**Hand-over after the customer visit: tracked firefighting robot with water cannon**

The customer is a small builder of special fire equipment. They make each machine to order for one fire brigade, about 60 a year. Crews want to send it into burning halls and tank yards, towing its own hose, and aim the jet from a safe distance. Fittings vary between brigades, and the brigades do their own repairs with hand tools.

**Water**
- 40 L/s at 8 bar at the nozzle; 16 bar proof pressure.
- One DN65 hose with a two-lug quarter-turn coupling on a G2 1/2 thread.
- Straight jet to fog, changed remotely.
- Aim at least 50° to each side, and from level to 60° up. Either movement end to end within 12 s. The aim must hold if power fails.
- At full flow it must stand by itself on dry concrete.

**Driving**
- 3 km/h on the level.
- Pull a charged hose on the level, which takes 400 N.
- Climb a 25° ramp with the hose empty, and 150 mm kerbs. Expect jolts of 3 g.
- Two hours on a charge at a mean of 1 kW. Their chargers are 48 V.

**Size, with the nozzle ahead**
- At most 1,300 mm long and 1,000 mm wide, for the doors.
- At most 1,100 mm high at any nozzle elevation.
- At most 320 kg, for the trailer ramp.

**Operator**
- Radio control, with a view ahead, behind and along the jet.
- Readings of combustible gas, air temperature and water pressure.
- A light for dark halls, a warning beacon and an emergency stop on the machine.

**Surroundings**
- Spray, mud and rubble; IP65.
- It must protect itself from radiant heat while it has water.

---

## What the jet does to the machine

At 8 bar water leaves at 40 m/s, so 40 L/s pushes back with 40 kg/s × 40 m/s = 1.6 kN. That force shapes the robot more than driving does.

The pieces add up to 295 kg, without cables and hoses. I check stability and the drives at this figure. It includes 16 kg of ballast, two steel bars welded to the hull's floor: without them the weight would resist a jet to the side only 1.42 times over, and I want 1.5. The four shock springs are 0.6 mm longer to carry the bars.

With a level jet, standing still needs a friction of 1,600 / (295 × 9.81) = 0.55. Dry concrete should give that. A 200 kg machine would need 0.82, so I build the hull of steel and don't chase weight.

## A jet that passes through both aiming axes

The simplest monitor rises from the deck, turns sideways into the tilt swivel and turns forward again. With 76 mm elbows its barrel would sit 76 + 13 + 82 + 76 = 247 mm beside the pan axis. The recoil would twist the pan drive with 1,600 × 0.247 = 395 N·m.

Instead, the pipe first loops out to the right and then returns through the tilt swivel. The barrel lies on the centre line, and the jet passes through both axes. The drives now carry only weight, friction and acceleration. The price is three elbows ahead of the tilt swivel, where the simple layout has one.

The pipe is 76 × 3 stainless 304. At 16 bar its hoop stress is 1.6 × 76 / (2 × 3) = 20 MPa.

## Swivels that seal and carry

Both swivels share their main parts. Two O-rings seal on a 78 mm bore, so 8 bar pushes the halves apart with 3.8 kN. A 61916 bearing takes this thrust and a 61816 steadies the spigot.

At the tilt swivel the recoil acts 107 mm beyond the larger bearing, and the bearings stand 33.7 mm apart. The smaller one takes 1,600 × 107 / 33.7 = 5.1 kN, the larger 6.7 kN against a static rating of 20 kN. At the pan swivel a jet raised to 70° passes 144 mm from the larger bearing, and the smaller one takes 1,600 × 144 / 33.7 = 6.8 kN. The short spacing keeps the monitor low but works the thin bearing hard; its maker must confirm the static rating before release.

A single-start worm turns a 54-tooth bronze wheel. The motor gives 6 N·m; at 31% efficiency that is 6 × 54 × 0.31 = 100 N·m. Tilt needs about 67 N·m: 41 for weight and water, 23 for seals and bearings, 3 to accelerate. A spur gear would need a brake to hold the barrel, while the worm should lock by itself.

Pan covers 60° each way at 12°/s; tilt covers 0 to 70° at 8°/s. Welded lugs stop both just beyond.

## Jet and fog from one nozzle

A fixed conical baffle leaves a ring gap of 1,020 mm². At 40 m/s it passes 40.8 L/s. A sleeve slides 30 mm over the body to shape the water, on two PTFE bands and an O-ring. It needs about 270 N and its actuator gives 500 N.

## Getting torque behind the hull

The sprocket belongs low and at the very rear, for a long footprint. There its axis lies behind the hull's rear wall, so a gearmotor inside the sealed hull can't sit on it. I keep the motors inside and carry the torque back 222 mm with a 10B chain. The rear arm swings about the drive shaft, so its movement doesn't change the chain's length.

The belt's cords run at a radius of 94 mm. With 10% rolling resistance at 295 kg, each side needs:
- hose on the level: (289 + 400) × 0.094 / 2 = 32 N·m;
- 25° ramp, without the hose: (1,223 + 262) × 0.094 / 2 = 70 N·m;
- turning on the spot: about 79 N·m, an estimate.

Each 1.1 kW motor with its 30:1 worm gearbox gives 78 N·m at 102 rpm, and 160 at peak. The peak pulls the chain with 160 / 0.0507 = 3.2 kN. The recoil asks 1,600 × 0.094 / 2 = 75 N·m of each brake, which holds 240.

## Keeping the belt on over rubble

The front idler is raised, so a 150 mm kerb meets a belt that slopes at 52°. Four two-wheel bogies on sprung cranks carry the middle. The rear axle rises about 29 mm.

The rear arm's full rise takes about 16 mm of belt, so a rigid idler would overstretch it. Mine slides 10 mm each way on two rods, and a spring pushes it with 430 N. A hard blow seats it on the guide tubes instead of the spring.

The shock posts are 40 mm thick at the wall. A 3 g jolt bends them there with 437 N·m, or 70 MPa, and their 28 mm necks with 85 MPa.

## Parts for sixty machines

Sixty a year, with fittings that vary, doesn't justify press tools or castings. The hull, cranks, arms and covers are laser-cut steel, bent where needed and welded, with pilots that locate posts and bosses. Bearing seats that welding would distort are finished afterwards.

The drive shafts and rear axles are 42CrMo4, turned and ground. Wheels are turned aluminium, anodised. The worm housings are milled aluminium. The pipework and the swivels' flanges and spigots are stainless; the inlet neck and the nozzle's nut, body and sleeve are aluminium, and the sprayers are brass. Tracks, chains, shocks, gearmotors, elbows, worm wheels, camera housing and all electronics but the controller board are bought.

## Power, cables and hoses

The battery holds 48 V × 50 Ah = 2.4 kWh, against 2 kWh for the mission. It lies low and forward, with most of the electronics on rubber mounts above it. The stop button opens the contactor, so the traction drives lose power and their brakes close.

Pan turns only 120°, so cables follow the pipe loop without slip rings and unplug at one deck socket. Foam seals the decks, and membrane vents let the hull breathe. Two braided hoses feed side sprayers from the main pipe, so their spray starts with the water.

## Building and repairing it

The tub is welded and coated first. Drives, cranks, arms and tracks follow, then battery and electronics. The monitor is built on the main deck with its feed pipe, pressure-tested, and lowered in as one unit. Inlet, rear console and front deck close the hull.

To change a track, the chain guard and chain come off, a nut draws the idler back, and three outer wheels follow. The battery comes out after the front deck, the tray and two straps.

## Check against the brief

- **Flow and pressure:** missed. The ring gap's 40.8 L/s is an ideal figure, which leaves only 2% for losses in the gap. Real gaps lose more, so the baffle needs a longer stem, set by a flow test. The 60 mm coupling runs at 14 m/s and five elbows follow, so the pump must supply more than 8 bar. The loss is to be tested.
- **16 bar proof, jet to fog:** to be tested.
- **Hose connection:** met.
- **Aim:** met, ±60° and 0 to 70°, in 10 s and 9 s. Holding without power is to be tested under vibration.
- **Standing at full flow:** to be tested. It may slide on wet, smooth floors. With a level jet at 60° to the side, 720 N·m tips it against 1,082 N·m from its weight, 1.5 times as much. Straight ahead, 832 N·m tips it backwards; that margin has to be worked out from the centre of gravity.
- **Speed:** met, 1 m/s or 3.6 km/h.
- **Hose pull and ramp:** the pull is met by calculation, with 32 of 78 N·m; grip is to be tested. The ramp isn't shown: its 70 N·m leave 170 N for the empty hose and the chain's losses, so that drag must be measured before release. A charged hose on a steep ramp uses the short-time peak, which lasts 5 s. Turning on the spot, at 79 N·m a side, uses the peak too.
- **Kerbs and 3 g jolts:** to be tested.
- **Two hours, 48 V:** the two hours are met by calculation, with a sixth of the charge left. Once age has taken that sixth, the battery must be replaced. The customer must still say whether the chargers suit LiFePO4 and the socket's 10 A.
- **Size:** met, about 1,156 × 860 mm, and 982 mm high with the nozzle at 70°.
- **Mass:** not shown yet. The estimated 295 kg leaves 25 kg for cables, hoses and the parts still missing; to be weighed.
- **Radio, views, readings, lights, stop:** met as fitted; radio range is to be tested.
- **IP65 and radiant heat:** IP65 is to be tested; the protection from heat isn't complete yet. Without water, the rubber and cables have no cooling. The side sprayers throw their water outwards, so the nose, monitor and camera need sprayers of their own.
- **Hand-tool repair:** met for tracks, chains, battery and electronics; wheel bearings and swivel seals have to be tried.

Slings round a bare hull can slip, so each side wall has two eyes, cut in one with it. Any two can carry or tow the machine: a jerk of twice their share, 2.9 kN, bends a rear eye with 77 MPa, just over a fifth of S355's yield. A tow must pull in line with the walls. The slings must hang upright from a frame, because slanting ones would press on the console.

Two dangers remain. The brake releases are reached with the front deck off, which makes recovering a dead machine slow, perhaps near fire. Cables must bring them to the rear wall; the levers' pull and travel have to be worked out, and towing through the worm gears is to be tested. The gas detector warns the crew, but the robot isn't explosion-protected. At 20% of the lower explosive limit it must cut off its battery, and only protected parts may stay live. Which parts these are, and what switches the battery off without a spark, has to be worked out.

The model below still lacks:
- before release: brake cables, gas cut-off, sprayers for nose, monitor and camera;
- after the flow test, but also before release: the longer stem.

design.py (build123d, millimetres) builds the pieces and their assembly, and ends with product, the parts list, where each made piece names the folder of its shop programs. Its other words: bodies: what moves as one, the first standing still; joins: how the copies of a body hold; joints: a tree, each at 0 in the pose drawn; stops: copies that meet at the end of a range; loops: pins that close a linkage; couples: gears, screws, belts and cables; rolls: how it runs on the floor; springs: their two ends; order: each copy with the way it comes from, and how far; show: about six seconds of the product at work; along: threaded on before the wire is fixed; carries: the load of its use; yearly: how many are made in a year; spec: the ratings, loads, sizes and flows of such a product; drives: what moves each axis; tools: tool points with their payload; harnesses: wires and cables with their ends, holds and runs, cut to length. Part 1 of 6:

FILE: design.py
"""Tracked firefighting robot with an electric water monitor. x is forward, y to the left, z up.

Names that end in _W are distances from the middle plane; both track units use them.
"""

import math
from contextlib import contextmanager
from functools import cache

from build123d import *


PITCH = {3: 0.5, 4: 0.7, 5: 0.8, 6: 1, 8: 1.25, 10: 1.5, 12: 1.75}
CLEAR = {3: 3.4, 4: 4.5, 5: 5.5, 6: 6.6, 8: 9, 10: 11, 12: 13}
RUN = 0.05  # play of a running fit, off the shaft
SLIP = 0.02  # play under a keyed hub or a bearing ring that is clamped, off the shaft
PRESS = 0.01  # interference of a bearing ring on a k5 journal or in an N7 seat
WHEEL_PRESS = 0.02  # of an N7 seat in an aluminium wheel: it takes 11 um of the 28 um of clearance that a C4 bearing has
PILOT, PILOT_L = 0.2, 5.5  # play and length of a pilot in plate
KEYS = {12: (4, 2.5, 1.8), 25: (8, 4, 3.3), 80: (6, 3.5, 2.8)}  # by shaft: width, depth in the shaft and in the hub
SQUEEZE = 0.5  # of a flat gasket
THIN_GASKET, THIN_GAP = 1.5, 1.2  # a thin gasket, free and squeezed

# ---- Hull
HULL_W, SIDE_T, BELLY_T, BELLY_R = 220, 6, 4, 5
INSIDE_W = HULL_W - SIDE_T
REAR_X, REAR_TOP, FLOOR_Z = -424, 349, 130
NOSE_X, KNEE_Z, CHIN_X = 524, 266, 462
DECK_Z, DECK_T, DECK_REAR, SEAM_X = 434, 6, -262, 62
RIM_Z = DECK_Z - DECK_T
COVER_T, COVER_R = 3, 3  # sheet and inside bend radius of covers and brackets
SLOPE, FRONT_DECK_L = 12.7, 478
RAIL = 25  # square bar under the deck edges
RAIL_W = INSIDE_W - RAIL / 2
FRAME_X, FRAME_WINDOW = 54, (292, 400, 186)  # bulkhead under the monitor: sill, lintel, half width
LEDGE, FOAM_T, DECK_GAP, LIMITER_D = 16, 3, 2, 12  # closed-cell EPDM on rails and ledges, squeezed by a third
DECK_RIB, RIBS_ALONG = (16, 370), (18, 433.5)  # keep the front deck's ends down on the foam
MAIN_RAIL, MAIN_SCREWS, MAIN_SIDE_SCREWS = (DECK_REAR, FRAME_X - LEDGE), (-192, -92, 8), (-108, 26)
FRONT_RAIL, FRONT_SCREWS, FRONT_SIDE_SCREWS = (15, 453.8), (86, 255, 424), (48, 220, 392)
FLOAT = 1  # by which the welded feed pipe may be off at the deck and the rear wall
HANDLE_Y, HANDLE_SPAN, HANDLE_H, HANDLE_Z = 124, 94, 36, 250
HOIST_EYES, HOIST_ROOT, HOIST_R, HOIST_HOLE = [((-394, 300), (-482, 300)), ((490, 294), (546, 294))], 26, 18, 14  # root and hole of each; the rear ones reach out behind the console
BALLAST, BALLAST_AT = (200, 130, 40), (-185, 80)  # bilge water runs between the two bars
REAR_PLUGS = [(y, z) for y in (-198, 198) for z in (165, 255)]  # screws that close spare threads
CHIN_PLUGS = [(y, down) for y in (-190, 190) for down in (65, 125)]
CHIN_HANDLE = 26  # below the knee
REAR_EYE, FRONT_EYE, CHARGE_AT, SENSOR_GLAND = (-118, 305), (0, 298), (-95, 298), (100, 200)  # y, z
EYE_THREAD, CHARGE_THREAD, DRAIN_X, DRAIN_BOSS, VENT_AT = 20, 20, -380, 7, (290, 275)
SPRAYER_AT, SPRAYER_L, SPRAYER_D, SPRAYER_FLATS, SPRAYER_THREAD, SPRAYER_STUD = (-228, 388), 55, 28, 24, 16, 11
SPRAYER_TAIL, ORIFICE, SWIRL_Z, SWIRL_D, SWIRL_T, SWIRL_HOLE, SWIRL_ANGLE = -25, (2.5, 1.5), 44, 8, 4, 2, 20
TEE_END, TEE_Z, HOSE_NUT, HOSE_END_L = 24, 16, 9, 26

# ---- Console: places on its panel are (down from the front edge, y)
CONSOLE_EDGE, CONSOLE_SLOPE, PANEL_L, CONSOLE_FRONT = (-289, 487), 24.4, 191, 60.5
CONSOLE_PLAY = 0.5  # between each cheek and its wall, for the coats and a film of sealant
CONSOLE_W = INSIDE_W - COVER_T - CONSOLE_PLAY
CONSOLE_SCREWS = [(-273, 411), (-406, 322)]
CHEEK_SCREWS, CHEEK_DROP, CHEEK_TAB = (38, 156), 17, 26
DETECTOR_AT, DETECTOR_D, DETECTOR_NECK, PROBE_DROP = (110, -148), 96, 84, 32
STOP_AT, DISPLAY_AT, SWITCH_AT, PLATE_AT = (32, 75), (84, 75), (96, 160), (100, -38)
BUTTONS_AT = [(126, 75), (160, 75)]
DISPLAY_CUT, SWITCH_CUT, SWITCH_SCREWS = (23, 45), (38, 34), 66
SWITCH_T, SWITCH_COVER, COVER_SCREWS = 8, (42, 48, 3), (34, 45)
NAME_PLATE, NAME_PLATE_T, NAME_SCREWS = (56, 84), 1, (46, 74)
FRONT_PLUG_DROP, BACK_PLUG = 15, (-22, -14)  # screws that close spare threads in the hood

# ---- Track
TRACK_W, TRACK_WIDTH, CARCASS, CLEAT_H, CLEATS = 315, 150, 14, 10, 39
LUG_ROW, LUG_WIDTH, LUG_H, LUG_BASE, LUG_TOP = 22, 14, 24, 30, 14
TREAD_Z = CARCASS + CLEAT_H
WHEEL_D, ROLLER_D, ROAD_D, SPROCKET_D, POCKETS = 150, 96, 84, 170, 9
WHEEL_WIDTH, WHEEL_GAP, WHEEL_LIP = 36, 76, 3
B6204, B6205, B7201, B61816, B61916 = (20, 47, 14), (25, 52, 15), (12, 32, 10), (80, 100, 10), (80, 110, 16)  # bearings
SEAT_6204, SEAT_6205, SEAT_61816 = B6204[1] - WHEEL_PRESS, B6205[1] - PRESS, B61816[1] - PRESS
SLIDE_6205, SLIDE_7201, SLIDE_61916 = (bearing[1] + SLIP for bearing in (B6205, B7201, B61916))  # H7 seats
WHEEL_DISH, ROLLER_DISH, DISH_R, AXLE_THREAD = (58, 126, 8), (46, 62, 1), 3, 23  # inner and outer diameter, depth
BACK_DISH = 16  # depth of the front wheels' other dish, in which the rocker's shock pin stands
WHEEL_SEAT = WHEEL_WIDTH - WHEEL_LIP - 2 * B6204[2]
SPACER_D, AXLE_WASHER_T, WHEEL_SPACER = 28, 5, WHEEL_GAP + 2 * WHEEL_SEAT
WHEEL_STACK = WHEEL_SPACER + 4 * B6204[2]
LOWER_AT, IDLER_AT, ROLLER_AT = (379, TREAD_Z + WHEEL_D / 2), (482, 230), (-59, 337)
STUB_D = 36

# ---- Track tensioner on the rocker; places along it are from the idler's axis
IDLER_TRAVEL = 10  # each way: 16 mm of belt, which is what the rear arm's whole bump takes
YOKE_X, YOKE_T, YOKE_R, GUIDE_PITCH = (-40, -16), 30, 19, 72
ROD_D, ROD_L, ROD_SEAT, ROD_PRESS = 20, 90, 20, 0.04  # H7/s6 in the yoke
GUIDE_TUBE, GUIDE_COLLAR, GUIDE_BUSH, ROD_WIPER = (30, 72), (34, 8), (23, 25), (28, 5)  # outside, length
GUIDE_H, SPRING_PIN, PIN_TIP, PIN_THREAD = 116, (21, 66), 133, 40
IDLER_SPRING_D, IDLER_WIRE, IDLER_COILS, IDLER_FREE = 30, 4, 9, 108  # 16.5 N/mm; its 430 N keep 270 N in the belt

# ---- Rear arm and chain drive
DRIVE_AT = (-271, 215)
CHAIN_P, CHAIN_ROLLER, CHAIN_TEETH, CHAIN_RUN, CHAIN_W = 15.875, 10.16, 20, 14, 405  # ISO 606 10B-1
CHAIN_R = CHAIN_P / 2 / math.sin(math.pi / CHAIN_TEETH)
AXLE_TEETH = 12  # chain teeth by which the rear axle's keys lead the drive shaft's
CHAIN_SLACK = 0.1  # off the centre distance: the slack run sags 4 mm
ARM_L, ARM_R, ARM_T, ARM_GAP = CHAIN_RUN * CHAIN_P - CHAIN_SLACK, 54, 8, 100
ARM_DROOP = math.degrees(math.asin((DRIVE_AT[1] - TREAD_Z - SPROCKET_D / 2) / ARM_L))
ARM_HALF = ARM_GAP / 2 + ARM_T
TRUNNION_D, TRUNNION_L, TRUNNION_PILOT, TRUNNION_FLANGE, GEARBOX_PCD = 65, 163, 70, 10, 95
ARM_HUB_D, ARM_BUSH_D, ARM_BUSH_FLANGE = 84, 72, 3
ARM_SEAL, ARM_SEAL_GROOVE = (65, 2), (68.2, 2.7)  # the O-ring in the mouth of each arm bush, and its groove
LUG_GROOVE_D, SKID_R, SKID_L, SKID_WIDTH, SKID_SCREWS, SKID_SEAT, SKID_SINK = 80, 68, 56, 36, 18, 55, 13  # the track's upper run passes the hub on a skid
SHAFT_D, SHAFT_COLLAR, SHAFT_ROOT_W, SHAFT_END_W, BEARING_W, RING_T = 25, 32, 150, 415, 362, 5
INNER_BEARING_W, GEARBOX_KEY_W, LONG_KEY, SPROCKET_KEY_W, SPROCKET_KEY = 223, 180, 50, 398.5, 32
CAP_D, CAP_FLANGE_D, CAP_PCD, CAP_T, CAP_SCREWS = 64, 94, 78, 7, 5
CAP_THROW, CAP_THREADS = 2, 15  # the caps' pilots are eccentric: half a turn of both draws the axle back by 4 and tightens the chain
CAP_START, KEY_HOLE = 180 / CHAIN_TEETH, 10  # a key reaches the outer cap's screws through holes under the chain sprocket's teeth
CAP_NOTCH, CAP_TICK = 6, 10  # a hook spanner turns each cap by its notches, which are read against ticks 10 degrees apart on the arm
CAP_FLOAT = 1.2  # end float of the rear axle's inner bearing
DRUM_HUB, DRUM_HALF, TOOTH_T, TOOTH_PCD = 60, 42, 12, 88
POCKET_WIDTH, POCKET_DEPTH, POCKET_R, TOOTH_R = 38, LUG_H + 2, 17, 3
GUARD_R, GUARD_T, GUARD_W, GUARD_DEPTH, GUARD_HOLE = 67, 2, 420, 27, 46
GUARD_SCREWS, GUARD_POST = [(90, 0), (124, 25), (124, -25)], (16, 3)
END_CAP_D, END_CAP_T, LARGE_CAP_D, LARGE_CAP_T = 38, 5, 56, 8
MOTOR_RISE, GEARBOX_WIDTH, MOTOR_SQUARE, MOTOR_LEADS = 63, 104, 98, 210  # size 063 worm gearbox

# ---- Grease nipple on each arm's hub, DIN 71412 A
GREASE_NIPPLE_D = 6  # thread, major diameter
GREASE_NIPPLE_DEEP = 5.5  # length of the thread
GREASE_NIPPLE_AF = 7  # hexagon, across flats
GREASE_NIPPLE_BODY = 3  # height of the hexagon
GREASE_NIPPLE_ANGLE = 0  # the head's lean from the thread's axis
GREASE_NIPPLE_Z = 3  # height at which the head's axis leaves the thread's
GREASE_NIPPLE_OUT = 0  # along the head's axis to its foot
GREASE_NIPPLE_HEAD = 6.5  # diameter of the head's bead, which the coupler grips

# ---- Bogies and shocks
SWING_AT, ROCKER_AT, ROCKER_POST, SWING_POST = (-38, 166), (232, 182), (327, 233), (80, 232)
BOGIE_X, BOGIE_Z, BOGIE_HALF = (-179, 100), 92, 54
ROAD_Z = TREAD_Z + ROAD_D / 2
LINK_GAP, LINK_T, CRANK_GAP, CRANK_T = 76, 5, 58, 6  # the links stand outside the rows of lugs
CRANK_HUB_D, CRANK_HUB_L, PIVOT_D, PIVOT_PILOT = 44, 84, 25, 18
PIVOT_BUSH = (32, 20, 39, 3.5)  # outside, length, flange, its thickness
PIN_D, BOGIE_BUSH_D, BOGIE_TUBE = 12, 16, LINK_GAP - 0.4
BOGIE_EYE_R, CRANK_ROOT_R, ROAD_BUSH_D = 22, CRANK_HUB_D / 2 + 8, 18
BOGIE_ROCK, BOGIE_STOP, HEEL_R = 23, 15, 8  # a bogie's rear wheel rises until the track is taut, or on the rocker until its bushes meet the plates' heels
BOGIE_LINER, BOGIE_SEAL, BOGIE_RECESS = (22, 25), 3, 4  # sintered bushes, and the lip seal in the recess ahead of each
POST_D, POST_NECK, POST_STEP, PIN_SEAT, BOSS_TAIL = 40, 28, 55, 14, 31  # a shock's pin stands 14 deep in its post or boss
SHOCK_L, SHOCK_EYE, SHOCK_IN, SHOCK_OUT = 135, 16, 12, 4
SHOCK_SEATS, SPRING_D, SPRING_WIRE, SPRING_COILS, SPRING_FREE = (54, 114), 32, 5.3, 5, 66.1  # the springs hold the hull level and off its stops under the full recoil, and clamp their retainers at full droop
REAR_SHOCK_ANGLE, ROCKER_SHOCK_ANGLE, SHOCK_BOSS, STUD_THREAD = 53, -86, 10.5, 15
ROCKER_SAG, ROCKER_WIRE, ROCKER_FREE = 4, 4.5, 65  # the rocker's shock rests at mid stroke; 40 N/mm, and 360 N press the lower wheel into the track
ROCKER_RANGE, ROCKER_HOLES = 4.5, [((308, 165), 60), ((390, 194), 36)]  # each way, until its plates meet the shock's post; holes that let mud out

# ---- Side plate
PLATE_W, CARRIER_T, PLATE_FLANGE = 369, 8, 18
PLATE_TOP = ((11, 337), (395, 284))
WEB_Z, WEB_ROOT, WEB_TIP, WEB_TAB = 147, (5, 125), (52, 100), (58, 94)  # a web holds the carrier against blows from ahead
PLATE_SCREWS = [(41, 185), (41, 153), (120, 174), (155, 248), (155, 224), (155, 158)]
PLATE_WINDOWS = [(SWING_AT, 46), (ROCKER_AT, 66), (ROCKER_POST, 46)]
PLATE_FOOT, PLATE_TOE, CHEVRONS, CHEVRON_PITCH, CHEVRON_AT = 88, 290, 12, 34, (-129, 112)
CHEVRON_H, CHEVRON_L, CHEVRON_SLOT = 30, 15, 7

# ---- Waterway
PIPE_D, PIPE_WALL, ELBOW_R, SHORT_TUBE = 76, 3, 76, 40
PIPE_BORE = PIPE_D - 2 * PIPE_WALL
PAN_X, PAN_ANGLE, PAN_RANGE = -75, -9, 60
TILT_ANGLE, TILT_RANGE, TILT_MOTOR_DROOP = 28.5, (0, 70), 26
PAN_MOTOR_HEADING = 225
INLET_D, INLET_PCD, INLET_PILOT, INLET_L, INLET_SOCKET, FEED_FLANGE_L = 124, 104, 78, 72, 16, 28
INLET_SEALS, INLET_WEEP = (5.5, 11.5), (4, 44)  # depths of the two O-rings in the socket; size and radius of the weep hole
G_2_5, NH_2_5, G_1_4 = (75.2, 2.309), (78, 3.387), (13.2, 1.337)  # G2 1/2, 2.5-7.5 NH, G1/4: diameter, pitch
BRANCH_X, BRANCH_D, BRANCH_H = -330, 20, 54  # the sprayers' tapping
COUPLING_L, COUPLING_THREAD, SENSOR_PORT, SENSOR_L, SENSOR_RISE = 68, 22, 33, 54, 20  # the claws of the hose's half pass 4 mm from the sensor

# ---- Swivel, the same for pan and tilt: z runs with the water from the flange's inner face
SWIVEL_D, SWIVEL_H, SWIVEL_PCD, FLANGE_T, FLANGE_STUB = 150, 66, 130, 8, 13
CAVITY_D, SPIGOT_L, SPIGOT_BORE, SPIGOT_COLLAR, NECK_D = 116, 82, 66, 88, 93
SEAL_D, SEAL_ROOT, SEAL_CORD, SEAL_GROOVE, SEALS_Z, SEAL_FLOOR = 78, 74, 2.5, 3.3, (0.5, 6.5), -4
SWIVEL_BEARINGS_Z, SHOULDER_D = (12.3, 43), 102  # a 61816, and a 61916 for the thrust of 3.8 kN and most of the recoil
WEEP_R, WEEP_ANGLE, WEEP_OUTLET = 44, 90 - TILT_MOTOR_DROOP, (-310, -70)  # drains what passes the O-rings; the pan swivel's goes out through the floor
STOP_T, STOP_ROOT, STOP_TIP, PAN_LUG_R, PAN_STOP = 5, 9, 3, 52, PAN_RANGE + 2  # stop lugs on the spigots
PAN_LUG_T, LUG_LIFT = 4, 1.2  # the lugs clear the housing by 1 when the dry spigot has sunk by its end float of 0.2
TILT_LUG_R, TILT_LUG_ROOT = 64, 13  # its broad root bears the stalled drive and the barrel's weight
SPIGOT_PLAY = 0.4  # on the diameter beside the O-rings, so that only the bearings carry the spigot when the recoil tips it
WIPER_Z, WIPER_BORE = 62.5, SPIGOT_COLLAR + SPIGOT_PLAY  # the O-ring that keeps rain out of the gear's grease
MODULE, WHEEL_TEETH, WHEEL_FACE, WORM_PD, WORM_OD, WORM_L = 2, 54, 16, 24, 27.6, 36
WORM_LEAD, WORM_ROOT, BACKLASH, FLANK_SLOPE = math.pi * MODULE, WORM_PD / 2 - 1.25 * MODULE, 0.2, math.tan(math.radians(20))
WHEEL_PD, WHEEL_OD = MODULE * WHEEL_TEETH, MODULE * (WHEEL_TEETH + 3)
WORM_Y, WORM_Z = -(WHEEL_PD + WORM_PD) / 2, SWIVEL_H / 2
WORM_BEARINGS, WORM_END, WORM_FACE = (-38, 52), 80, 68  # along the worm
ADAPTER, ADAPTER_L, ADAPTER_SCREWS, AIM_MOTOR_D, AIM_MOTOR_L = 66, 30, 53, 58, 122
ADAPTER_BORE, AIM_CAP_D, AIM_CAP_Z, BRUSH_Z = 23, 64, 104, 74
SLEEVE_COUPLING, WORM_KEYS, SPIGOT_KEY = (20, 32), (72, 88), (23.5, 45.5)
ADAPTER_PILOT = WORM_FACE - WORM_BEARINGS[1] - B7201[2] - 0.05  # leaves the worm's bearings end float
WORM_KEYSEAT = (WORM_KEYS[0] - 6, WORM_KEYS[0] + 6)
BASE_RING_D, BASE_RING_H, RING_GROOVE = 170, 20, 2
SINK_D, SINK = 11, 11  # counterbores of the base ring's screws
TILT_Z = RIM_Z - SWIVEL_H + SPIGOT_L + ELBOW_R
TILT_REACH = 2 * ELBOW_R + SHORT_TUBE
LOOP_TUBE = SPIGOT_L + FLANGE_STUB
INLET_Z = RIM_Z - SWIVEL_H - FLANGE_STUB - SHORT_TUBE - ELBOW_R
FEED_TUBE = PAN_X - ELBOW_R - (REAR_X + BELLY_T + FEED_FLANGE_L)

# ---- Nozzle: places along the jet from the tilt axis
NUT_SPAN, NUT_D, NUT_CORE, NUT_LUGS, OUTLET_END = (122, 188), 108, 96, 8, 150
NUT_LUG_L, NUT_FLUTE, COLLAR_EAR, COLLAR_SLIT, POST_SEAT_D = 26, 32, 60, 5, 16
GASKET_T, BODY_SPAN, BODY_D, BODY_BORE, BODY_THREAD, THROAT_D = 3, (163, 418), 88, 64, (80, 2), 56
NUT_WEB = (OUTLET_END + GASKET_T - SQUEEZE, BODY_SPAN[0] - GASKET_T + SQUEEZE)
SPIDER_D, SPIDER_T, STEM_D, BAFFLE_S, BAFFLE_D, BAFFLE_L, BODY_SEAL_S = 70, 14, 16, 408, 68, 22, 385
SPIDER_WEB, SPIDER_BORE = 5, 8.5
SLEEVE_SPAN, SLEEVE_D, MOUTH_D, SLEEVE_TRAVEL = (268, 458), 108, 160, (-25, 5)
SLEEVE_CONE = ((130, 318), (148, 430))
SLEEVE_SCREWS = [(5, 8, 147, 77, 444), (3, 16, 180, 75, 324)]  # set screws: thread, length, angle from the top, radius of the head, place
SLEEVE_BORE, GUIDE_BAND, GUIDES_S = BODY_D + 0.5, (10, 1.5), (276, 396)  # the sleeve slides on two PTFE bands
COLLAR_S, COLLAR_T, POST_S, POST_SEAT, ACTUATOR_OFF, ACTUATOR_EYE = 222, 18, 391, 68, 87, 12
ACTUATOR_MOTOR, ACTUATOR_NOSE = 40, 354

# ---- Camera
CLAMP_S, CLAMP_T, CLAMP_BOLTS, CLAMP_EAR = 94, 20, 92, 30
CAMERA_AT, CAMERA_DIP = (20, 158), 5  # the housing's rear lower edge: along the jet, above it
CAMERA_L, CAMERA_R, CAMERA_EAVE, CAMERA_FLOOR, CAMERA_WALL, CAMERA_SOLE = 196, 63, 52, 42, 2.5, 8
CAMERA_PORTS = [(-56, 42), (56, 42), (-36, 9), (36, 9)]
BEZEL_T, BEZEL_HORN, WINDOW_D, WINDOW_Z, GLASS = 14, 22, 72, 60, (80, 3)
SHIELD_L, SHIELD_T, SHIELD_SKIRT, SHIELD_SCREWS = 234, 2, 3, (30, 166)
TAIL_ROWS = [(0, 0, 0, 0.5), (20, 1, 3, 3), (36, 4, 12, 11), (47, 9, 25, 24)]  # behind the body: inset, floor, drop of the crown
TAIL_SEAT, PORT_TAP, TAIL_FLANGE, TAIL_LATCH = 11, 14, (28, 36), ((-58, -34), (-16, 16), (6, 30))
LATCH_PIN = (-45, 9)
LIP_W, LIP_Z, TAIL_EAR = CAMERA_R + 5, (41, 48.5), 24  # the rib along each side, under the sunshield's edge
CAMERA_GLAND_X, MODULE_REAR, MODULE_SCREWS = -18, 80, (104, 164)
BOX_X, BOX, BOX_FLANGE, BOX_SCREWS, POST_SCREWS = 92, (80, 90, 68), 20, (104, 50), 36

# ---- Fittings on the decks
LAMP_ALONG, LAMP_RISE, LAMP_WIDTH, LAMP_H, LAMP_DIP, LAMP_GLAND = 435, 60, 186, 80, 6, (336, -150)
LAMP_FACE, LAMP_CAP, LAMP_CAP_SCREWS = (156, 54), 8, [(26, 31), (26, -31), (-14, 27)]
BRACKET_WIDTH, BRACKET_FOOT, BRACKET_SCREWS = 40, 30, [(-10, 20), (10, 20)]
BEACON_AT, BEACON_D, BEACON_H, BEACON_PCD = (-152, 146), 112, 108, 60
ANTENNA_AT, ANTENNA_H, DECK_SOCKET = (-222, 35), 400, (-228, 84)
SOCKET_H = 18  # of the M23 socket at which the monitor's cables unplug

# ---- Electrics
BATTERY_X, BATTERY = 268, (300, 370, 125)
BATTERY_STOP, BATTERY_GRIP, GRIP_Y = (24, 120), (120, 60, 28), 140
STRAP_Y, STRAP_WIDTH, STRAP_FOOT, PAD_T, BUFFER_H = 81, 30, 28, 6, 15
STRAP_H = BATTERY[2] + PAD_T - 2 * SQUEEZE
TRAY_SPAN, TRAY_W, TRAY_LIP, BUFFER_X = (72, 408), 186, 22, (142, 394)
TRAY_Z = FLOOR_Z + BELLY_T + STRAP_H + COVER_T + BUFFER_H + COVER_T
BOARD_AT, BOARD, BOARD_HOLES, BOARD_LIFT = (160, 0), (160, 140, 1.6), (150, 130), 12
AIM_BRIDGES, HSOP_36, HEAT_SINK = {"PAN": (-29, -26), "TILT": (-29, 8)}, (11, 15.9, 3.4), (17, 17, 12)  # on the board
DRIVER, DRIVER_AT = (130, 80, 42), (220, 132)
CONTACTOR, CONTACTOR_AT = (44, 64, 42), (356, 0)
FUSE_BLOCK, FUSE_AT = (56, 60, 34), (354, 138)
CONVERTER, CONVERTER_AT = (64, 74, 32), (354, -128)
RADIO, RADIO_Z = (110, 70, 26), 215
UNIT_EAR = 11
SOCKETS = {  # each unit's case, and its sockets: the way their face looks, place along it, width, height
    "Battery": (BATTERY, {"load": (0, 120, 36, 16.5), "charge": (0, -120, 16, 8.6)}),
    "Fuse block": (FUSE_BLOCK, {"battery": (0, 0, 34, 14), "main": (270, 9, 34, 14), "aux": (270, -18, 12, 8)}),
    "Contactor": (CONTACTOR, {"in": (0, 0, 34, 14), "left": (90, 0, 26, 10), "right": (270, 0, 26, 10), "coil": (180, 0, 12, 8)}),
    "Converter": (CONVERTER, {"in": (90, -16, 12, 8), "out": (90, 20, 12, 8)}),
    "Traction driver": (DRIVER, {"supply": (0, 0, 26, 10), "phases": (180, -20, 32, 10), "sensors": (180, 20, 20.4, 6.2), "right": (90, -44, 10.4, 6.2), "left": (270, 44, 10.4, 6.2)}),
    "Radio": (RADIO, {name: (90, 44 - 22 * k, 11.4, 11.4) for k, name in enumerate(("aerial", "monitor", "control", "front", "rear"))}),
}
SOCKET_DEPTH = 2
LINTEL_TIES = {"front": -8, "pan": -2, "monitor": 2, "panel": 7, "beacon": 9, "mains": 12}  # bridges from the middle of the tie bar
DECK_TIES = {"pan": (-75, -104), "monitor": (-100, 110), "panel": (-215, 118), "beacon": (-60, 146), "mains": (-100, 172)}
WALL_TIES = {"fore": (390, 292), "aft": (215, 318)}  # x, z on the right wall
MOTOR_TIES = {"rear": (-1, (-150, 296)), "aerial": (1, (-110, 298))}  # side, and x, z on that traction motor
TIE_MOUNT, TIE_BAR, TIE_SLOT, TIE_PITCH = (20, 7), (18, 324), (9, 4), 12
BAND_WIDTH, BAND_T, BUNDLE_D, MOTOR_CABLE_D = 9, 0.7, 12.6, 10  # the steel bands guide the bundle without crushing it
BAND_PLACES, BAND_ON_ELBOW, BAND_ON_MOTOR = ((92, 40), (164, 0)), 25, 52  # the first band leans back, out of the way of the raised camera's tail
BOARD_SOCKETS = {  # family, place of pin 1, turn, nets
    "J1": ("XT30", (71, -50), 90, ["GND", "+24V"]),
    "J2": ("VH", (-70, -34), 90, ["PAN_M1", "PAN_M2", "+5V_PAN", "GND", "PAN_DATA+", "PAN_DATA-", "GND"]),
    "J3": ("VH", (-70, 0), 90, ["TILT_M1", "TILT_M2", "+5V_TILT", "GND", "TILT_DATA+", "TILT_DATA-", "GND", "GND"]),
    "J4": ("XH", (-70, 40), 90, ["SPRAY_M1", "SPRAY_M2", "+12V_CAMERA", "GND"]),
    "J5": ("XH", (71, 42), 90, ["+24V_LIGHTS", "LAMP"]),
    "J6": ("XH", (-20, 62), 0, ["+24V_LIGHTS", "BEACON", "GND", "GND", "GND"]),
    "J7": ("XH", (-62, -54), 90, ["+12V", "GND", "RADIO_TX", "RADIO_RX"]),
    "J8": ("XH", (-60, 62), 0, ["+24V_PANEL", "GND", "GAS", "+24V_PANEL", "PRESSURE", "HEAT", "GND", "KEY_LAMP", "GND", "KEY_BEACON", "GND", "+24V_PANEL", "STOP"]),
    "J9": ("XH", (44, 62), 0, ["CAN_H", "CAN_L", "GND"]),
    "J10": ("XH", (44, -63), 0, ["CAN_H", "CAN_L", "GND"]),
    "J11": ("VH", (71, 8), 90, ["COIL_RETURN", "GND"]),
}


# ================================================================ Features

LOW = (Align.CENTER, Align.CENTER, Align.MIN)
CUT = Mode.SUBTRACT


def polar(start, length, angle):
    return (start[0] + length * math.cos(math.radians(angle)), start[1] + length * math.sin(math.radians(angle)))


def less(a, b):
    return (a[0] - b[0], a[1] - b[1])


def heading(a, b):
    return math.degrees(math.atan2(b[1] - a[1], b[0] - a[0]))


def circle_of(pcd, count, start=0):
    return [polar((0, 0), pcd / 2, start + 360 * k / count) for k in range(count)]


def corners(length, width, x=0, y=0):
    return [(x + i * length / 2, y + j * width / 2) for i in (-1, 1) for j in (-1, 1)]


def facing(origin, z_dir, x_dir):
    return Plane(origin=origin, x_dir=x_dir, z_dir=z_dir)


def rod(d, z0, z1, at=((0, 0),), on=Plane.XY, mode=Mode.ADD):
    with Locations(*[on.location * Pos(x, y, z0) for x, y in at]):
        Cylinder(d / 2, z1 - z0, align=LOW, mode=mode)


def block(xs, ys, zs, mode=Mode.ADD):
    with Locations((sum(xs) / 2, sum(ys) / 2, sum(zs) / 2)):
        Box(*(abs(b - a) for a, b in (xs, ys, zs)), mode=mode)


def hexagon(flats, z0, z1, mode=Mode.ADD):
    with BuildSketch(Plane.XY.offset(z0)) as outline:
        RegularPolygon(flats / 2, 6, major_radius=False)
    extrude(outline.sketch, z1 - z0, mode=mode)


def drill(d, depth, at=((0, 0),), on=Plane.XY):
    """Blind holes down from a face, each with its drill point."""
    rod(d, -depth, 0, at, on, CUT)
    with Locations(*[on.location * Pos(x, y, -depth) * Rot(180, 0, 0) for x, y in at]):
        Cone(d / 2, 0, 0.3 * d, align=LOW, mode=CUT)


def outline_of(points):
    """A polygon whose face looks up, whichever way round its points go."""
    area = sum(a[0] * b[1] - a[1] * b[0] for a, b in zip(points, [*points[1:], points[0]]))
    Polygon(*(points if area > 0 else points[::-1]), align=None)


def turned(steps, edge=0.5, on=Plane.XY, mode=Mode.ADD):
    """Revolves a half section of (diameter, z), given out along the bottom and up the outside; square outer corners are chamfered."""
    section, points = [Vector(d / 2, z) for d, z in steps], []
    for a, b, c in zip([section[-1], *section], section, [*section[1:], section[0]]):
        u, v = (b - a).normalized(), (c - b).normalized()
        square = edge and b.X > 0 and u.cross(v).Z > 0.999 and min((b - a).length, (c - b).length) > 2.2 * edge
        points += [b - u * edge, b + v * edge] if square else [b]
    with BuildSketch(facing(on.origin, -on.y_dir, on.x_dir)) as half:
        outline_of([(p.X, p.Y) for p in points])
    revolve(half.sketch, Axis(on.origin, on.z_dir), mode=mode)


def shaft(start, *lands, bore=0, edge=0.5):
    """A stepped round from z = start; each land is (diameter, the z at which it ends)."""
    steps, z = [(bore, start)], start
    for d, end in lands:
        steps, z = steps + [(d, z), (d, end)], end
    turned(steps + [(bore, z)], edge)


def groove(inner, outer, z0, z1):
    turned([(inner, z0), (outer, z0), (outer, z1), (inner, z1)], 0, mode=CUT)


def keyway(d, z0, z1):
    width, _, depth = KEYS[d]
    block((0, d / 2 + depth), (-width / 2, width / 2), (z0, z1), CUT)


def keyseat(d, z0, z1):
    """DIN 6885 seat on the +x side of a shaft."""
    width, depth, _ = KEYS[d]
    with BuildSketch(facing((d / 2 - depth, 0, (z0 + z1) / 2), (1, 0, 0), (0, 0, 1))) as seat:
        SlotOverall(z1 - z0, width)
    extrude(seat.sketch, 2 * depth, mode=CUT)


def web(*discs):
    """The outline round discs (centre, radius) that are given anticlockwise."""
    ways = tangents(discs)
    with BuildSketch() as shape:
        with BuildLine():
            for k, (centre, r) in enumerate(discs):
                after, sweep = discs[(k + 1) % len(discs)], (ways[k] - ways[k - 1]) % 360
                ThreePointArc(*(polar(centre, r, ways[k - 1] + sweep * f) for f in (0, 0.5, 1)))
                Line(polar(centre, r, ways[k]), polar(*after, ways[k]))
        make_face()
    return shape.sketch


def tangents(discs):
    """The outward direction, in degrees, of each straight from one disc to the next."""
    return [heading(a, b) - math.degrees(math.acos((ra - rb) / math.dist(a, b))) for (a, ra), (b, rb) in zip(discs, [*discs[1:], discs[0]])]


def folded(points, t, r, on):
    """The section of bent sheet: one face runs through the points, and the metal lies to the left of it."""
    ways = [heading(a, b) for a, b in zip(points, points[1:])]
    turns = [0, *((b - a + 180) % 360 - 180 for a, b in zip(ways, ways[1:])), 0]
    other = [polar(p, t / math.cos(math.radians(turn / 2)), way + turn / 2 + 90) for p, way, turn in zip(points, [ways[0], *ways], turns)]
    with BuildSketch(on) as section:
        outline_of([*points, *other[::-1]])
        for p, q, turn in list(zip(points, other, turns))[1:-1]:
            for corner, radius in ((q, r), (p, r + t)) if turn > 0 else ((p, r), (q, r + t)):
                fillet(section.vertices().sort_by_distance((*corner, 0))[0], radius)
    return section.sketch


def pierce(d, at):
    with Locations(*at):
        Circle(d / 2, mode=CUT)


# ================================================================ Places worked out from the sizes

ARM_ANGLE = 180 + ARM_DROOP
REAR_AT = polar(DRIVE_AT, ARM_L, ARM_ANGLE)
BOSS_AT = polar(REAR_AT, SHOCK_L, REAR_SHOCK_ANGLE)
SWING_HORN = polar(SWING_POST, -SHOCK_L, 0)
ROCKER_HORN = polar(ROCKER_POST, SHOCK_L - ROCKER_SAG, ROCKER_SHOCK_ANGLE)
ROAD_REACH = math.hypot(BOGIE_HALF, BOGIE_Z - ROAD_Z)
# A road bush meets a straight edge beside the crank's eye when the bogie stands at this angle to the edge's normal.
BOGIE_SWEEP = math.degrees(math.asin((BOGIE_Z - ROAD_Z) / ROAD_REACH) + math.acos((BOGIE_EYE_R + ROAD_BUSH_D / 2) / ROAD_REACH))
HEEL_AT = polar((BOGIE_X[1], BOGIE_Z), ROAD_REACH, 180 + BOGIE_SWEEP - BOGIE_STOP - math.degrees(math.acos((BOGIE_EYE_R - HEEL_R) / ROAD_REACH)))
CARRIER_W = PLATE_W - CARRIER_T
EYE_W = TRACK_W - SHOCK_EYE / 2
HUB_W = BEARING_W + B6205[2] + RING_T
CAP_X = ARM_L + CAP_THROW
CAP_BEARING = BEARING_W - TRACK_W - ARM_HALF
GUIDE_FACE = YOKE_X[0] - IDLER_TRAVEL
GUIDE_BACK = GUIDE_FACE - GUIDE_TUBE[1]
GUIDE_Z = IDLER_AT[1] - GUIDE_PITCH / 2
GUIDE_RODS = circle_of(GUIDE_PITCH, 2)
CAP_NOTCHES = [(CAP_THROW, side * (CAP_FLANGE_D / 2 + 1)) for side in (-1, 1)]

SLOPE_TOP = (SEAM_X, RIM_Z - COVER_T)
NOSE_Z = SLOPE_TOP[1] - (NOSE_X - SEAM_X) * math.tan(math.radians(SLOPE))
FRONT_DECK = Pos(SEAM_X, 0, SLOPE_TOP[1]) * Rot(0, SLOPE, 0)
PANEL = Pos(CONSOLE_EDGE[0], 0, CONSOLE_EDGE[1]) * Rot(0, -CONSOLE_SLOPE, 0)
CONSOLE_TAIL = polar(CONSOLE_EDGE, -PANEL_L, CONSOLE_SLOPE)
CONSOLE_HEEL = (REAR_X - 0.5, REAR_TOP + 1.5)
REAR_WALL = facing((REAR_X, 0, 0), (-1, 0, 0), (0, 0, 1))  # on it, x is up and y to the left
NOSE_WALL = facing((NOSE_X, 0, 0), (1, 0, 0), (0, 1, 0))
CHIN_WALL = Plane(Pos(NOSE_X, 0, KNEE_Z) * Rot(0, -heading((NOSE_X, KNEE_Z), (CHIN_X, FLOOR_Z)), 0))
CONSOLE_BACK = Plane(Pos(CONSOLE_TAIL[0], 0, CONSOLE_TAIL[1]) * Rot(0, -heading(CONSOLE_HEEL, CONSOLE_TAIL), 0))
CONSOLE_PLUGS = [PANEL * Rot(0, 90, 0) * Pos(FRONT_PLUG_DROP, 0), CONSOLE_BACK.location * Pos(*BACK_PLUG)]

TURRET = Pos(PAN_X, 0, TILT_Z) * Rot(0, 0, PAN_ANGLE)
BARREL = TURRET * Pos(TILT_REACH, 0, 0) * Rot(0, -TILT_ANGLE, 0)
ALONG_X = facing((0, 0, 0), (1, 0, 0), (0, 0, 1)).location
JET = BARREL * ALONG_X  # z along the jet, x up, y to the right
ON_BARREL = Pos(CAMERA_AT[0], 0, CAMERA_AT[1]) * Rot(0, CAMERA_DIP, 0)
CAMERA = BARREL * ON_BARREL
POST_TOP = ON_BARREL * Pos(BOX_X - 4, 0, -BOX[2])
PAN_SWIVEL = Pos(PAN_X, 0, RIM_Z - SWIVEL_H) * Rot(0, 0, PAN_MOTOR_HEADING)
TILT_SWIVEL = TURRET * Pos(TILT_REACH, -ELBOW_R - SPIGOT_L, 0) * Rot(0, TILT_MOTOR_DROOP, 0) * Rot(-90, 0, 0)
WORM_AXIS = facing((0, WORM_Y, WORM_Z), (1, 0, 0), (0, 1, 0))
WEEP_AT = polar((0, 0), WEEP_R, WEEP_ANGLE)
TILT_STOPS = circle_of(SWIVEL_PCD, 4)[:2]
SLEEVE_SEATS = {(d, length): Rot(0, 0, angle) * Pos(r, 0, s) * Rot(0, 90, 0) for d, length, angle, r, s in SLEEVE_SCREWS}

TRACK_DISCS = [(REAR_AT, SPROCKET_D / 2), (LOWER_AT, WHEEL_D / 2), (IDLER_AT, WHEEL_D / 2), (ROLLER_AT, ROLLER_D / 2)]


def track_legs(depth):
    """Each straight of the track with the arc after it, at a depth in the carcass: start, outward direction, length, centre, radius, arc length."""
    ways, legs = tangents(TRACK_DISCS), []
    for k, (centre, r) in enumerate(TRACK_DISCS):
        (ahead, ra), sweep = TRACK_DISCS[(k + 1) % 4], (ways[(k + 1) % 4] - ways[k]) % 360
        start = polar(centre, r, ways[k])
        legs.append((start, ways[k], math.dist(start, polar(ahead, ra, ways[k])), ahead, ra, math.radians(sweep) * (ra + depth)))
    return legs


# The cords lie at the depth at which the loop and the sprocket have the same pitch.
CORD_DEPTH = (sum(leg[2] + leg[5] for leg in track_legs(0)) / math.tau * POCKETS - CLEATS * SPROCKET_D / 2) / (CLEATS - POCKETS)
TRACK_PITCH = math.tau * (SPROCKET_D / 2 + CORD_DEPTH) / POCKETS
AXLE_ANGLE = ARM_ANGLE + AXLE_TEETH * 360 / CHAIN_TEETH
FIRST_LUG = (AXLE_ANGLE + 90) * POCKETS / 360 % 1 * TRACK_PITCH


def track_station(run):
    """A place on the track's inner face, with x pointing outward."""
    for start, way, straight, centre, r, arc in track_legs(CORD_DEPTH):
        if run <= straight:
            return Location(polar(start, run, way + 90), way)
        if run <= straight + arc:
            way += math.degrees((run - straight) / (r + CORD_DEPTH))
            return Location(polar(centre, r, way), way)
        run -= straight + arc


def on_panel(at):
    return PANEL * Pos(-at[0], at[1], 0)


# ================================================================ Hull


def make_hull_side():
    with BuildPart() as side:
        with BuildSketch() as plate:
            outline_of([(REAR_X, FLOOR_Z), (CHIN_X, FLOOR_Z), (NOSE_X, KNEE_Z), (NOSE_X, NOSE_Z), SLOPE_TOP, (SEAM_X, RIM_Z), (DECK_REAR - 6, RIM_Z), (REAR_X, REAR_TOP + 4)])
            fillet(plate.vertices().sort_by(Axis.Y)[:3], BELLY_R + BELLY_T)
            for root, eye in HOIST_EYES:
                add(web((root, HOIST_ROOT), (eye, HOIST_R)))
            pierce(HOIST_HOLE, [eye for _, eye in HOIST_EYES])
            pierce(TRUNNION_PILOT, [DRIVE_AT])
            pierce(CLEAR[8], [less(DRIVE_AT, p) for p in circle_of(GEARBOX_PCD, 4, 45)])
            pierce(PIVOT_PILOT, [SWING_AT, ROCKER_AT, SWING_POST, ROCKER_POST, BOSS_AT])
            pierce(CLEAR[12], [ROLLER_AT])
            pierce(12, [VENT_AT])
            pierce(CLEAR[8], side_screws())
            pierce(CLEAR[6], CONSOLE_SCREWS)
            pierce(SPRAYER_THREAD, [SPRAYER_AT])
        extrude(amount=SIDE_T)
    return side.part


def side_screws():
    sloped = [polar(polar(SLOPE_TOP, s, -SLOPE), DECK_GAP + RAIL / 2, -SLOPE - 90) for s in FRONT_SIDE_SCREWS]
    return [(x, RIM_Z - DECK_GAP - RAIL / 2) for x in MAIN_SIDE_SCREWS] + sloped


def handle_screws(up):
    return [(up, side * HANDLE_Y + end * HANDLE_SPAN / 2) for side in (-1, 1) for end in (-1, 1)]


def make_belly():
    with BuildPart() as belly:
        line = [(REAR_X, REAR_TOP), (REAR_X, FLOOR_Z), (CHIN_X, FLOOR_Z), (NOSE_X, KNEE_Z), (NOSE_X, NOSE_Z - 0.3)]
        extrude(folded(line, BELLY_T, BELLY_R, Plane.XZ), INSIDE_W, both=True)
        rod(INLET_PILOT + 2 * FLOAT, -BELLY_T, 0, [(INLET_Z, 0)], REAR_WALL, CUT)
        block((REAR_X, REAR_X + BELLY_T), (-INLET_WEEP[0], INLET_WEEP[0]), (INLET_Z - sum(INLET_WEEP), INLET_Z), CUT)  # leads a leak to the neck's weep hole
        rod(CLEAR[8] + 2 * FLOAT, -BELLY_T, 0, [(INLET_Z + z, y) for z, y in circle_of(INLET_PCD, 4, 45)], REAR_WALL, CUT)
        rod(CLEAR[6], -BELLY_T, 0, handle_screws(HANDLE_Z), REAR_WALL, CUT)
        rod(6, -BELLY_T, 0, [p[::-1] for p in REAR_PLUGS], REAR_WALL, CUT)
        rod(EYE_THREAD, -BELLY_T, 0, [REAR_EYE[::-1]], REAR_WALL, CUT)
        rod(12, -BELLY_T, 0, [SENSOR_GLAND[::-1]], REAR_WALL, CUT)
        rod(CLEAR[6], -BELLY_T, 0, handle_screws(CHIN_HANDLE), CHIN_WALL, CUT)
        rod(6, -BELLY_T, 0, [p[::-1] for p in CHIN_PLUGS], CHIN_WALL, CUT)
        rod(EYE_THREAD, -BELLY_T, 0, [FRONT_EYE], NOSE_WALL, CUT)
        rod(CHARGE_THREAD, -BELLY_T, 0, [CHARGE_AT], NOSE_WALL, CUT)
        rod(PIVOT_PILOT, FLOOR_Z, FLOOR_Z + BELLY_T, [(DRAIN_X, 0)], mode=CUT)  # drain
        rod(5, FLOOR_Z, FLOOR_Z + BELLY_T, [WEEP_OUTLET], mode=CUT)
    return belly.part


def make_monitor_frame():
    sill, lintel, half = FRAME_WINDOW
    with BuildPart() as frame:
        with BuildSketch():
            with Locations((0, FLOOR_Z + BELLY_T)):
                Rectangle(2 * INSIDE_W, RIM_Z - FLOOR_Z - BELLY_T, align=LOW[1:])
                Circle(15, mode=CUT)  # lets bilge water through to the drain
            with Locations((0, (sill + lintel) / 2)):
                RectangleRounded(2 * half, lintel - sill, 20, mode=CUT)
            pierce(100, [(-135, RADIO_Z), (135, RADIO_Z)])
            pierce(4, [(x, RADIO_Z) for x, _ in unit_screws(RADIO)])
        extrude(amount=SIDE_T)
    return frame.part


def make_tie_bar():
    with BuildPart() as bar:
        with BuildSketch():
            RectangleRounded(*TIE_BAR, 3)
            with GridLocations(1, TIE_PITCH, 1, TIE_BAR[1] // TIE_PITCH - 1):
                SlotOverall(*TIE_SLOT, mode=CUT)
        extrude(amount=COVER_T)
    return bar.part


def pin_seat(z):
    """A reamed seat takes the bending of a shock's pin off its thread."""
    turned([(0, z - PIN_SEAT), (PIN_D, z - PIN_SEAT), (PIN_D, z - 0.5), (PIN_D + 1, z), (0, z)], 0, mode=CUT)
    drill(10, PIN_SEAT + 22, on=Plane.XY.offset(z))


def shock_boss_blank():
    with BuildPart() as blank:
        shaft(-BOSS_TAIL, (PIVOT_PILOT - PILOT, 0), (26, SHOCK_BOSS))
    return blank.part


def make_shock_boss():
    blank = shock_boss_blank()
    with BuildPart() as boss:
        add(blank)
        pin_seat(SHOCK_BOSS)
    return boss.part


def make_carrier_web():
    """Welded to the wall just above the floor; its tab stands in a slot of the carrier."""
    tip = CARRIER_W - HULL_W
    rows = [(WEB_ROOT, 0), (WEB_TIP, tip), (WEB_TAB, tip), (WEB_TAB, tip + CARRIER_T - 1)]
    with BuildPart() as stay:
        with BuildSketch():
            outline_of([(xs[1], y) for xs, y in rows] + [(xs[0], y) for xs, y in rows[::-1]])
        extrude(amount=SIDE_T / 2, both=True)
    return stay.part


def make_drain_boss():
    with BuildPart() as boss:
        shaft(-BELLY_T, (PIVOT_PILOT - PILOT, 0), (26, DRAIN_BOSS), bore=12)
    return boss.part


def strip(width, length, t):
    with BuildPart() as flat:
        block((0, width), (-length / 2, length / 2), (0, t))
    return flat.part


def make_seal_ledge():
    return strip(LEDGE, 2 * INSIDE_W, COVER_T)


def make_deck_rib():
    return strip(*DECK_RIB, COVER_T)


def make_console_seal():
    """The console's edge sinks into it by a third, along its whole length."""
    return strip(DECK_T, 2 * CONSOLE_W, FOAM_T)


def make_detector_seal():
    with BuildPart() as seal:
        shaft(0, (40, GASKET_T), bore=23.5, edge=0)
    return seal.part


def make_detector_gasket():
    """The detector's ring draws its shoulder up against this gasket under the panel."""
    with BuildPart() as gasket:
        shaft(0, (DETECTOR_D, THIN_GASKET), bore=DETECTOR_NECK, edge=0)
    return gasket.part


def switch_flange():
    with BuildSketch() as flange:
        outline_of([(-43, 0), (-20, -27), (20, -27), (43, 0), (20, 27), (-20, 27)])
        fillet(flange.vertices(), 5)
        pierce(CLEAR[4], circle_of(SWITCH_SCREWS, 2))
    return flange.sketch


def make_switch_gasket():
    with BuildPart() as gasket:
        extrude(switch_flange(), THIN_GASKET)
        Box(*SWITCH_CUT, THIN_GASKET, align=LOW, mode=CUT)
    return gasket.part


def deck_gasket(span, opening, screws):
    """A washer lies in each screw's hole and limits the squeeze."""
    with BuildPart() as gasket:
        block(span, (-INSIDE_W, INSIDE_W), (0, FOAM_T))
        block(opening, (RAIL - INSIDE_W, INSIDE_W - RAIL), (0, FOAM_T), CUT)
        rod(LIMITER_D + 0.2, 0, FOAM_T, rail_screws(screws), mode=CUT)
    return gasket.part


def make_main_gasket():
    return deck_gasket((DECK_REAR, FRAME_X), MAIN_RAIL, MAIN_SCREWS)


def make_front_gasket():
    return deck_gasket((0, FRONT_RAIL[1] + LEDGE - 1), FRONT_RAIL, FRONT_SCREWS)


def rail_screws(along):
    return [(x, side * RAIL_W) for x in along for side in (-1, 1)]


def make_battery_stop():
    return strip(*BATTERY_STOP, SIDE_T)


def make_ballast():
    return strip(*BALLAST)


def rail(span, deck_screws, wall_screws):
    with BuildPart() as bar:
        block(span, (-RAIL / 2, RAIL / 2), (-RAIL, 0))
        rod(6, -RAIL, 0, [(x, 0) for x in deck_screws], mode=CUT)
        rod(8, -RAIL / 2, RAIL / 2, [(x, -RAIL / 2) for x in wall_screws], Plane.XZ, CUT)
    return bar.part

def make_main_rail():
    return rail(MAIN_RAIL, MAIN_SCREWS, MAIN_SIDE_SCREWS)


def make_front_rail():
    return rail(FRONT_RAIL, FRONT_SCREWS, FRONT_SIDE_SCREWS)


def pan_notch():
    """The way that the pan lug sweeps, under the base ring."""
    with BuildSketch() as notch:
        Circle(PAN_LUG_R + STOP_TIP + 0.6)
        Polygon((0, 0), *[polar((0, 0), NECK_D, k * PAN_STOP) for k in (-1, 0, 1)], align=None, mode=Mode.INTERSECT)
        for end in (-PAN_STOP, PAN_STOP):
            add(lug_plan(PAN_LUG_R + 0.6, end))
    return notch.sketch


def make_main_deck():
    notch = pan_notch()
    with BuildPart() as deck:
        with BuildSketch():
            with Locations(((DECK_REAR + SEAM_X) / 2, 0)):
                RectangleRounded(SEAM_X - DECK_REAR, 2 * HULL_W, 3)
            pierce(6 + 2 * FLOAT, rail_screws(MAIN_SCREWS))
            pierce(NECK_D, [(PAN_X, 0)])
            with Locations((PAN_X, 0)):
                add(notch, mode=CUT)
            pierce(CLEAR[6], [(PAN_X + x, y) for x, y in circle_of(SWIVEL_PCD, 4, PAN_MOTOR_HEADING + 45)])
            pierce(CLEAR[6], [less(BEACON_AT, p) for p in circle_of(BEACON_PCD, 2)])
            pierce(14, [BEACON_AT])
            pierce(12, [ANTENNA_AT])
            pierce(25, [DECK_SOCKET])
        extrude(amount=DECK_T)
    return deck.part


def lamp_feet():
    return [Pos(LAMP_ALONG, side * (LAMP_WIDTH / 2 + COVER_T), COVER_T) * Rot(0, 0, 90 + 90 * side) for side in (-1, 1)]


def make_front_deck():
    with BuildPart() as deck:
        with BuildSketch() as plate:
            with Locations((FRONT_DECK_L / 2 + 0.5, 0)):
                Rectangle(FRONT_DECK_L, 2 * HULL_W)
            fillet(plate.vertices().group_by(Axis.X)[-1], 10)
            pierce(7, rail_screws(FRONT_SCREWS))
            pierce(CLEAR[6], [tuple((foot * Pos(*p)).position)[:2] for foot in lamp_feet() for p in BRACKET_SCREWS])
            pierce(12.2, [LAMP_GLAND])
        extrude(amount=COVER_T)
    return deck.part


def make_console():
    with BuildPart() as hood:
        line = [polar(CONSOLE_EDGE, CONSOLE_FRONT, CONSOLE_SLOPE - 90), CONSOLE_EDGE, CONSOLE_TAIL, CONSOLE_HEEL]
        extrude(folded(line, COVER_T, COVER_R, Plane.XZ), CONSOLE_W, both=True)
        with BuildSketch(Plane(PANEL)):
            pierce_at = [(DETECTOR_NECK + 0.6, DETECTOR_AT), (22.3, STOP_AT), *((19.2, p) for p in BUTTONS_AT)]
            pierce_at += [(3, p) for p in corners(*NAME_SCREWS, *PLATE_AT)] + [(CLINCH[4][0], less(SWITCH_AT, p)) for p in circle_of(SWITCH_SCREWS, 2)]
            for d, (down, y) in pierce_at:
                with Locations((-down, y)):
                    Circle(d / 2)
            for size, (down, y) in ((DISPLAY_CUT, DISPLAY_AT), (SWITCH_CUT, SWITCH_AT)):
                with Locations((-down, y)):
                    Rectangle(*size)
        extrude(amount=-COVER_T, mode=CUT)
        rod(30, -COVER_T, 0, [(-PROBE_DROP, DETECTOR_AT[1])], CONSOLE_BACK, CUT)
        rod(12, -COVER_T, 0, [(-PROBE_DROP, 0)], CONSOLE_BACK, CUT)
        for at in CONSOLE_PLUGS:
            rod(4, -COVER_T, 0, on=Plane(at), mode=CUT)
    return hood.part


def make_console_tab():
    """Welded under the panel's edge for the cheek's screws; x runs up the panel to its front edge."""
    with BuildPart() as tab:
        block((-CHEEK_SCREWS[1] - 12, 12 - CHEEK_SCREWS[0]), (-CHEEK_TAB, -COVER_T), (0, COVER_T))
        rod(CLINCH[5][0], 0, COVER_T, [(-down, -CHEEK_DROP) for down in CHEEK_SCREWS], mode=CUT)
    return tab.part


def cheek_screws():
    return [polar(polar(CONSOLE_EDGE, -down, CONSOLE_SLOPE), CHEEK_DROP, CONSOLE_SLOPE - 90) for down in CHEEK_SCREWS]


def make_console_cheek():
    heel = (REAR_X + BELLY_T + 0.5, CONSOLE_HEEL[1])
    with BuildPart() as cheek:
        with BuildSketch():
            outline_of([CONSOLE_EDGE, CONSOLE_TAIL, CONSOLE_HEEL, heel, (heel[0], 308), (-392, 308), (DECK_REAR - 0.5, 396), polar(CONSOLE_EDGE, CONSOLE_FRONT + 3.5, CONSOLE_SLOPE - 90)])
            pierce(CLEAR[5], cheek_screws())
            pierce(CLINCH[6][0], CONSOLE_SCREWS)
        extrude(amount=COVER_T)
    return cheek.part


def make_name_plate():
    with BuildPart() as plate:
        with BuildSketch():
            RectangleRounded(*NAME_PLATE, 3)
            pierce(CLEAR[3], corners(*NAME_SCREWS))
        extrude(amount=NAME_PLATE_T)
    return plate.part


def make_lamp_bracket():
    with BuildPart() as bracket:
        extrude(folded([(0, LAMP_RISE), (0, 0), (BRACKET_FOOT, 0)], COVER_T, COVER_R, Plane.YZ), BRACKET_WIDTH / 2, both=True)
        rod(BRACKET_WIDTH, -COVER_T, 0, [(0, LAMP_RISE)], Plane.XZ)
        rod(CLEAR[8], -COVER_T, 0, [(0, LAMP_RISE)], Plane.XZ, CUT)
        rod(CLEAR[6], 0, COVER_T, BRACKET_SCREWS, mode=CUT)
    return bracket.part


def strap_screws():
    return BATTERY[0] + 2 * (STRAP_FOOT - 6)


def make_battery_strap():
    half = BATTERY[0] / 2 + 0.2
    with BuildPart() as strap:
        line = [(-half - STRAP_FOOT - 3, 0), (-half, 0), (-half, STRAP_H), (half, STRAP_H), (half, 0), (half + STRAP_FOOT + 3, 0)]
        extrude(folded(line, COVER_T, COVER_R, Plane.XZ), STRAP_WIDTH / 2, both=True)
        rod(8.5, 0, COVER_T, circle_of(strap_screws(), 2), mode=CUT)
        rod(CLEAR[4], STRAP_H, STRAP_H + COVER_T, [(x - BATTERY_X, 0) for x in BUFFER_X], mode=CUT)
    return strap.part


def make_battery_pad():
    with BuildPart() as pad:
        with BuildSketch():
            RectangleRounded(220, STRAP_WIDTH, 3)
        extrude(amount=PAD_T)
    return pad.part


def unit_screws(size):
    return circle_of(size[0] + UNIT_EAR, 2)


def tray_units():
    return [(DRIVER, DRIVER_AT), (DRIVER, (DRIVER_AT[0], -DRIVER_AT[1])), (CONTACTOR, CONTACTOR_AT), (FUSE_BLOCK, FUSE_AT), (CONVERTER, CONVERTER_AT)]


def make_electronics_tray():
    with BuildPart() as tray:
        line = [(-TRAY_W, TRAY_LIP), (-TRAY_W, 0), (TRAY_W, 0), (TRAY_W, TRAY_LIP)]
        extrude(folded(line, COVER_T, COVER_R + 1, Plane.YZ.offset(TRAY_SPAN[0])), TRAY_SPAN[1] - TRAY_SPAN[0])
        rod(CLEAR[4], 0, COVER_T, [(x, side * STRAP_Y) for x in BUFFER_X for side in (-1, 1)], mode=CUT)
        for d, points in tray_nuts().items():
            rod(CLINCH[d][0], 0, COVER_T, points, mode=CUT)
    return tray.part


def tray_nuts():
    return {4: [less(at, p) for size, at in tray_units() for p in unit_screws(size)], 3: [less(BOARD_AT, p) for p in board_holes()]}


def board_holes():
    return [*corners(*BOARD_HOLES), (0, 0)]


def make_controller_board():
    with BuildPart() as board:
        with BuildSketch():
            Rectangle(*BOARD[:2])
            pierce(3.2, board_holes())
        extrude(amount=BOARD[2])
    return board.part


# ================================================================ Running gear


def wheel_blank(d):
    """A wheel with the seat of two 6204 bearings between a lip and a DIN 472 groove."""
    seat, edge = WHEEL_WIDTH - WHEEL_LIP, round(d / 50)
    rim = [(d - 2 * edge, 0), (d, edge), (d, WHEEL_WIDTH - edge), (d - 2 * edge, WHEEL_WIDTH)]
    with BuildPart() as blank:
        turned([(SEAT_6204, 0), *rim, (38, WHEEL_WIDTH), (38, seat), (SEAT_6204, seat)])
        groove(40, 49.5, WHEEL_SEAT - 1.85, WHEEL_SEAT)
    return blank.part


def make_front_wheel():
    floors = (BACK_DISH, WHEEL_WIDTH - WHEEL_DISH[2])
    with BuildPart() as disc:
        add(wheel_blank(WHEEL_D))
        groove(*WHEEL_DISH[:2], 0, floors[0])
        groove(*WHEEL_DISH[:2], floors[1], WHEEL_WIDTH)
        for z in floors:
            fillet(disc.edges().filter_by(GeomType.CIRCLE).filter_by_position(Axis.Z, z - 0.1, z + 0.1), DISH_R)
    return disc.part


def make_top_roller():
    with BuildPart() as roller:
        add(wheel_blank(ROLLER_D))
        groove(*ROLLER_DISH[:2], WHEEL_WIDTH - ROLLER_DISH[2], WHEEL_WIDTH)
    return roller.part


def make_road_wheel():
    return wheel_blank(ROAD_D)


def spacer(d, bore, length):
    with BuildPart() as tube:
        shaft(0, (d, length), bore=bore)
    return tube.part


def make_wheel_spacer():
    return spacer(SPACER_D, B6204[0] + 0.2, WHEEL_SPACER)


def make_axle_washer():
    return spacer(SPACER_D, 12.5, AXLE_WASHER_T)


def make_stub_axle():
    shoulder = TRACK_W - WHEEL_STACK / 2 - HULL_W
    end = shoulder + WHEEL_STACK - 1
    with BuildPart() as axle:
        shaft(0, (54, 6), (STUB_D, shoulder - 4), (SPACER_D, shoulder), (B6204[0] - SLIP, end), (12, end + AXLE_THREAD))
        groove(9.4, 12, end, end + 3)
        drill(12, 23, on=Plane.XY.reverse())
    return axle.part
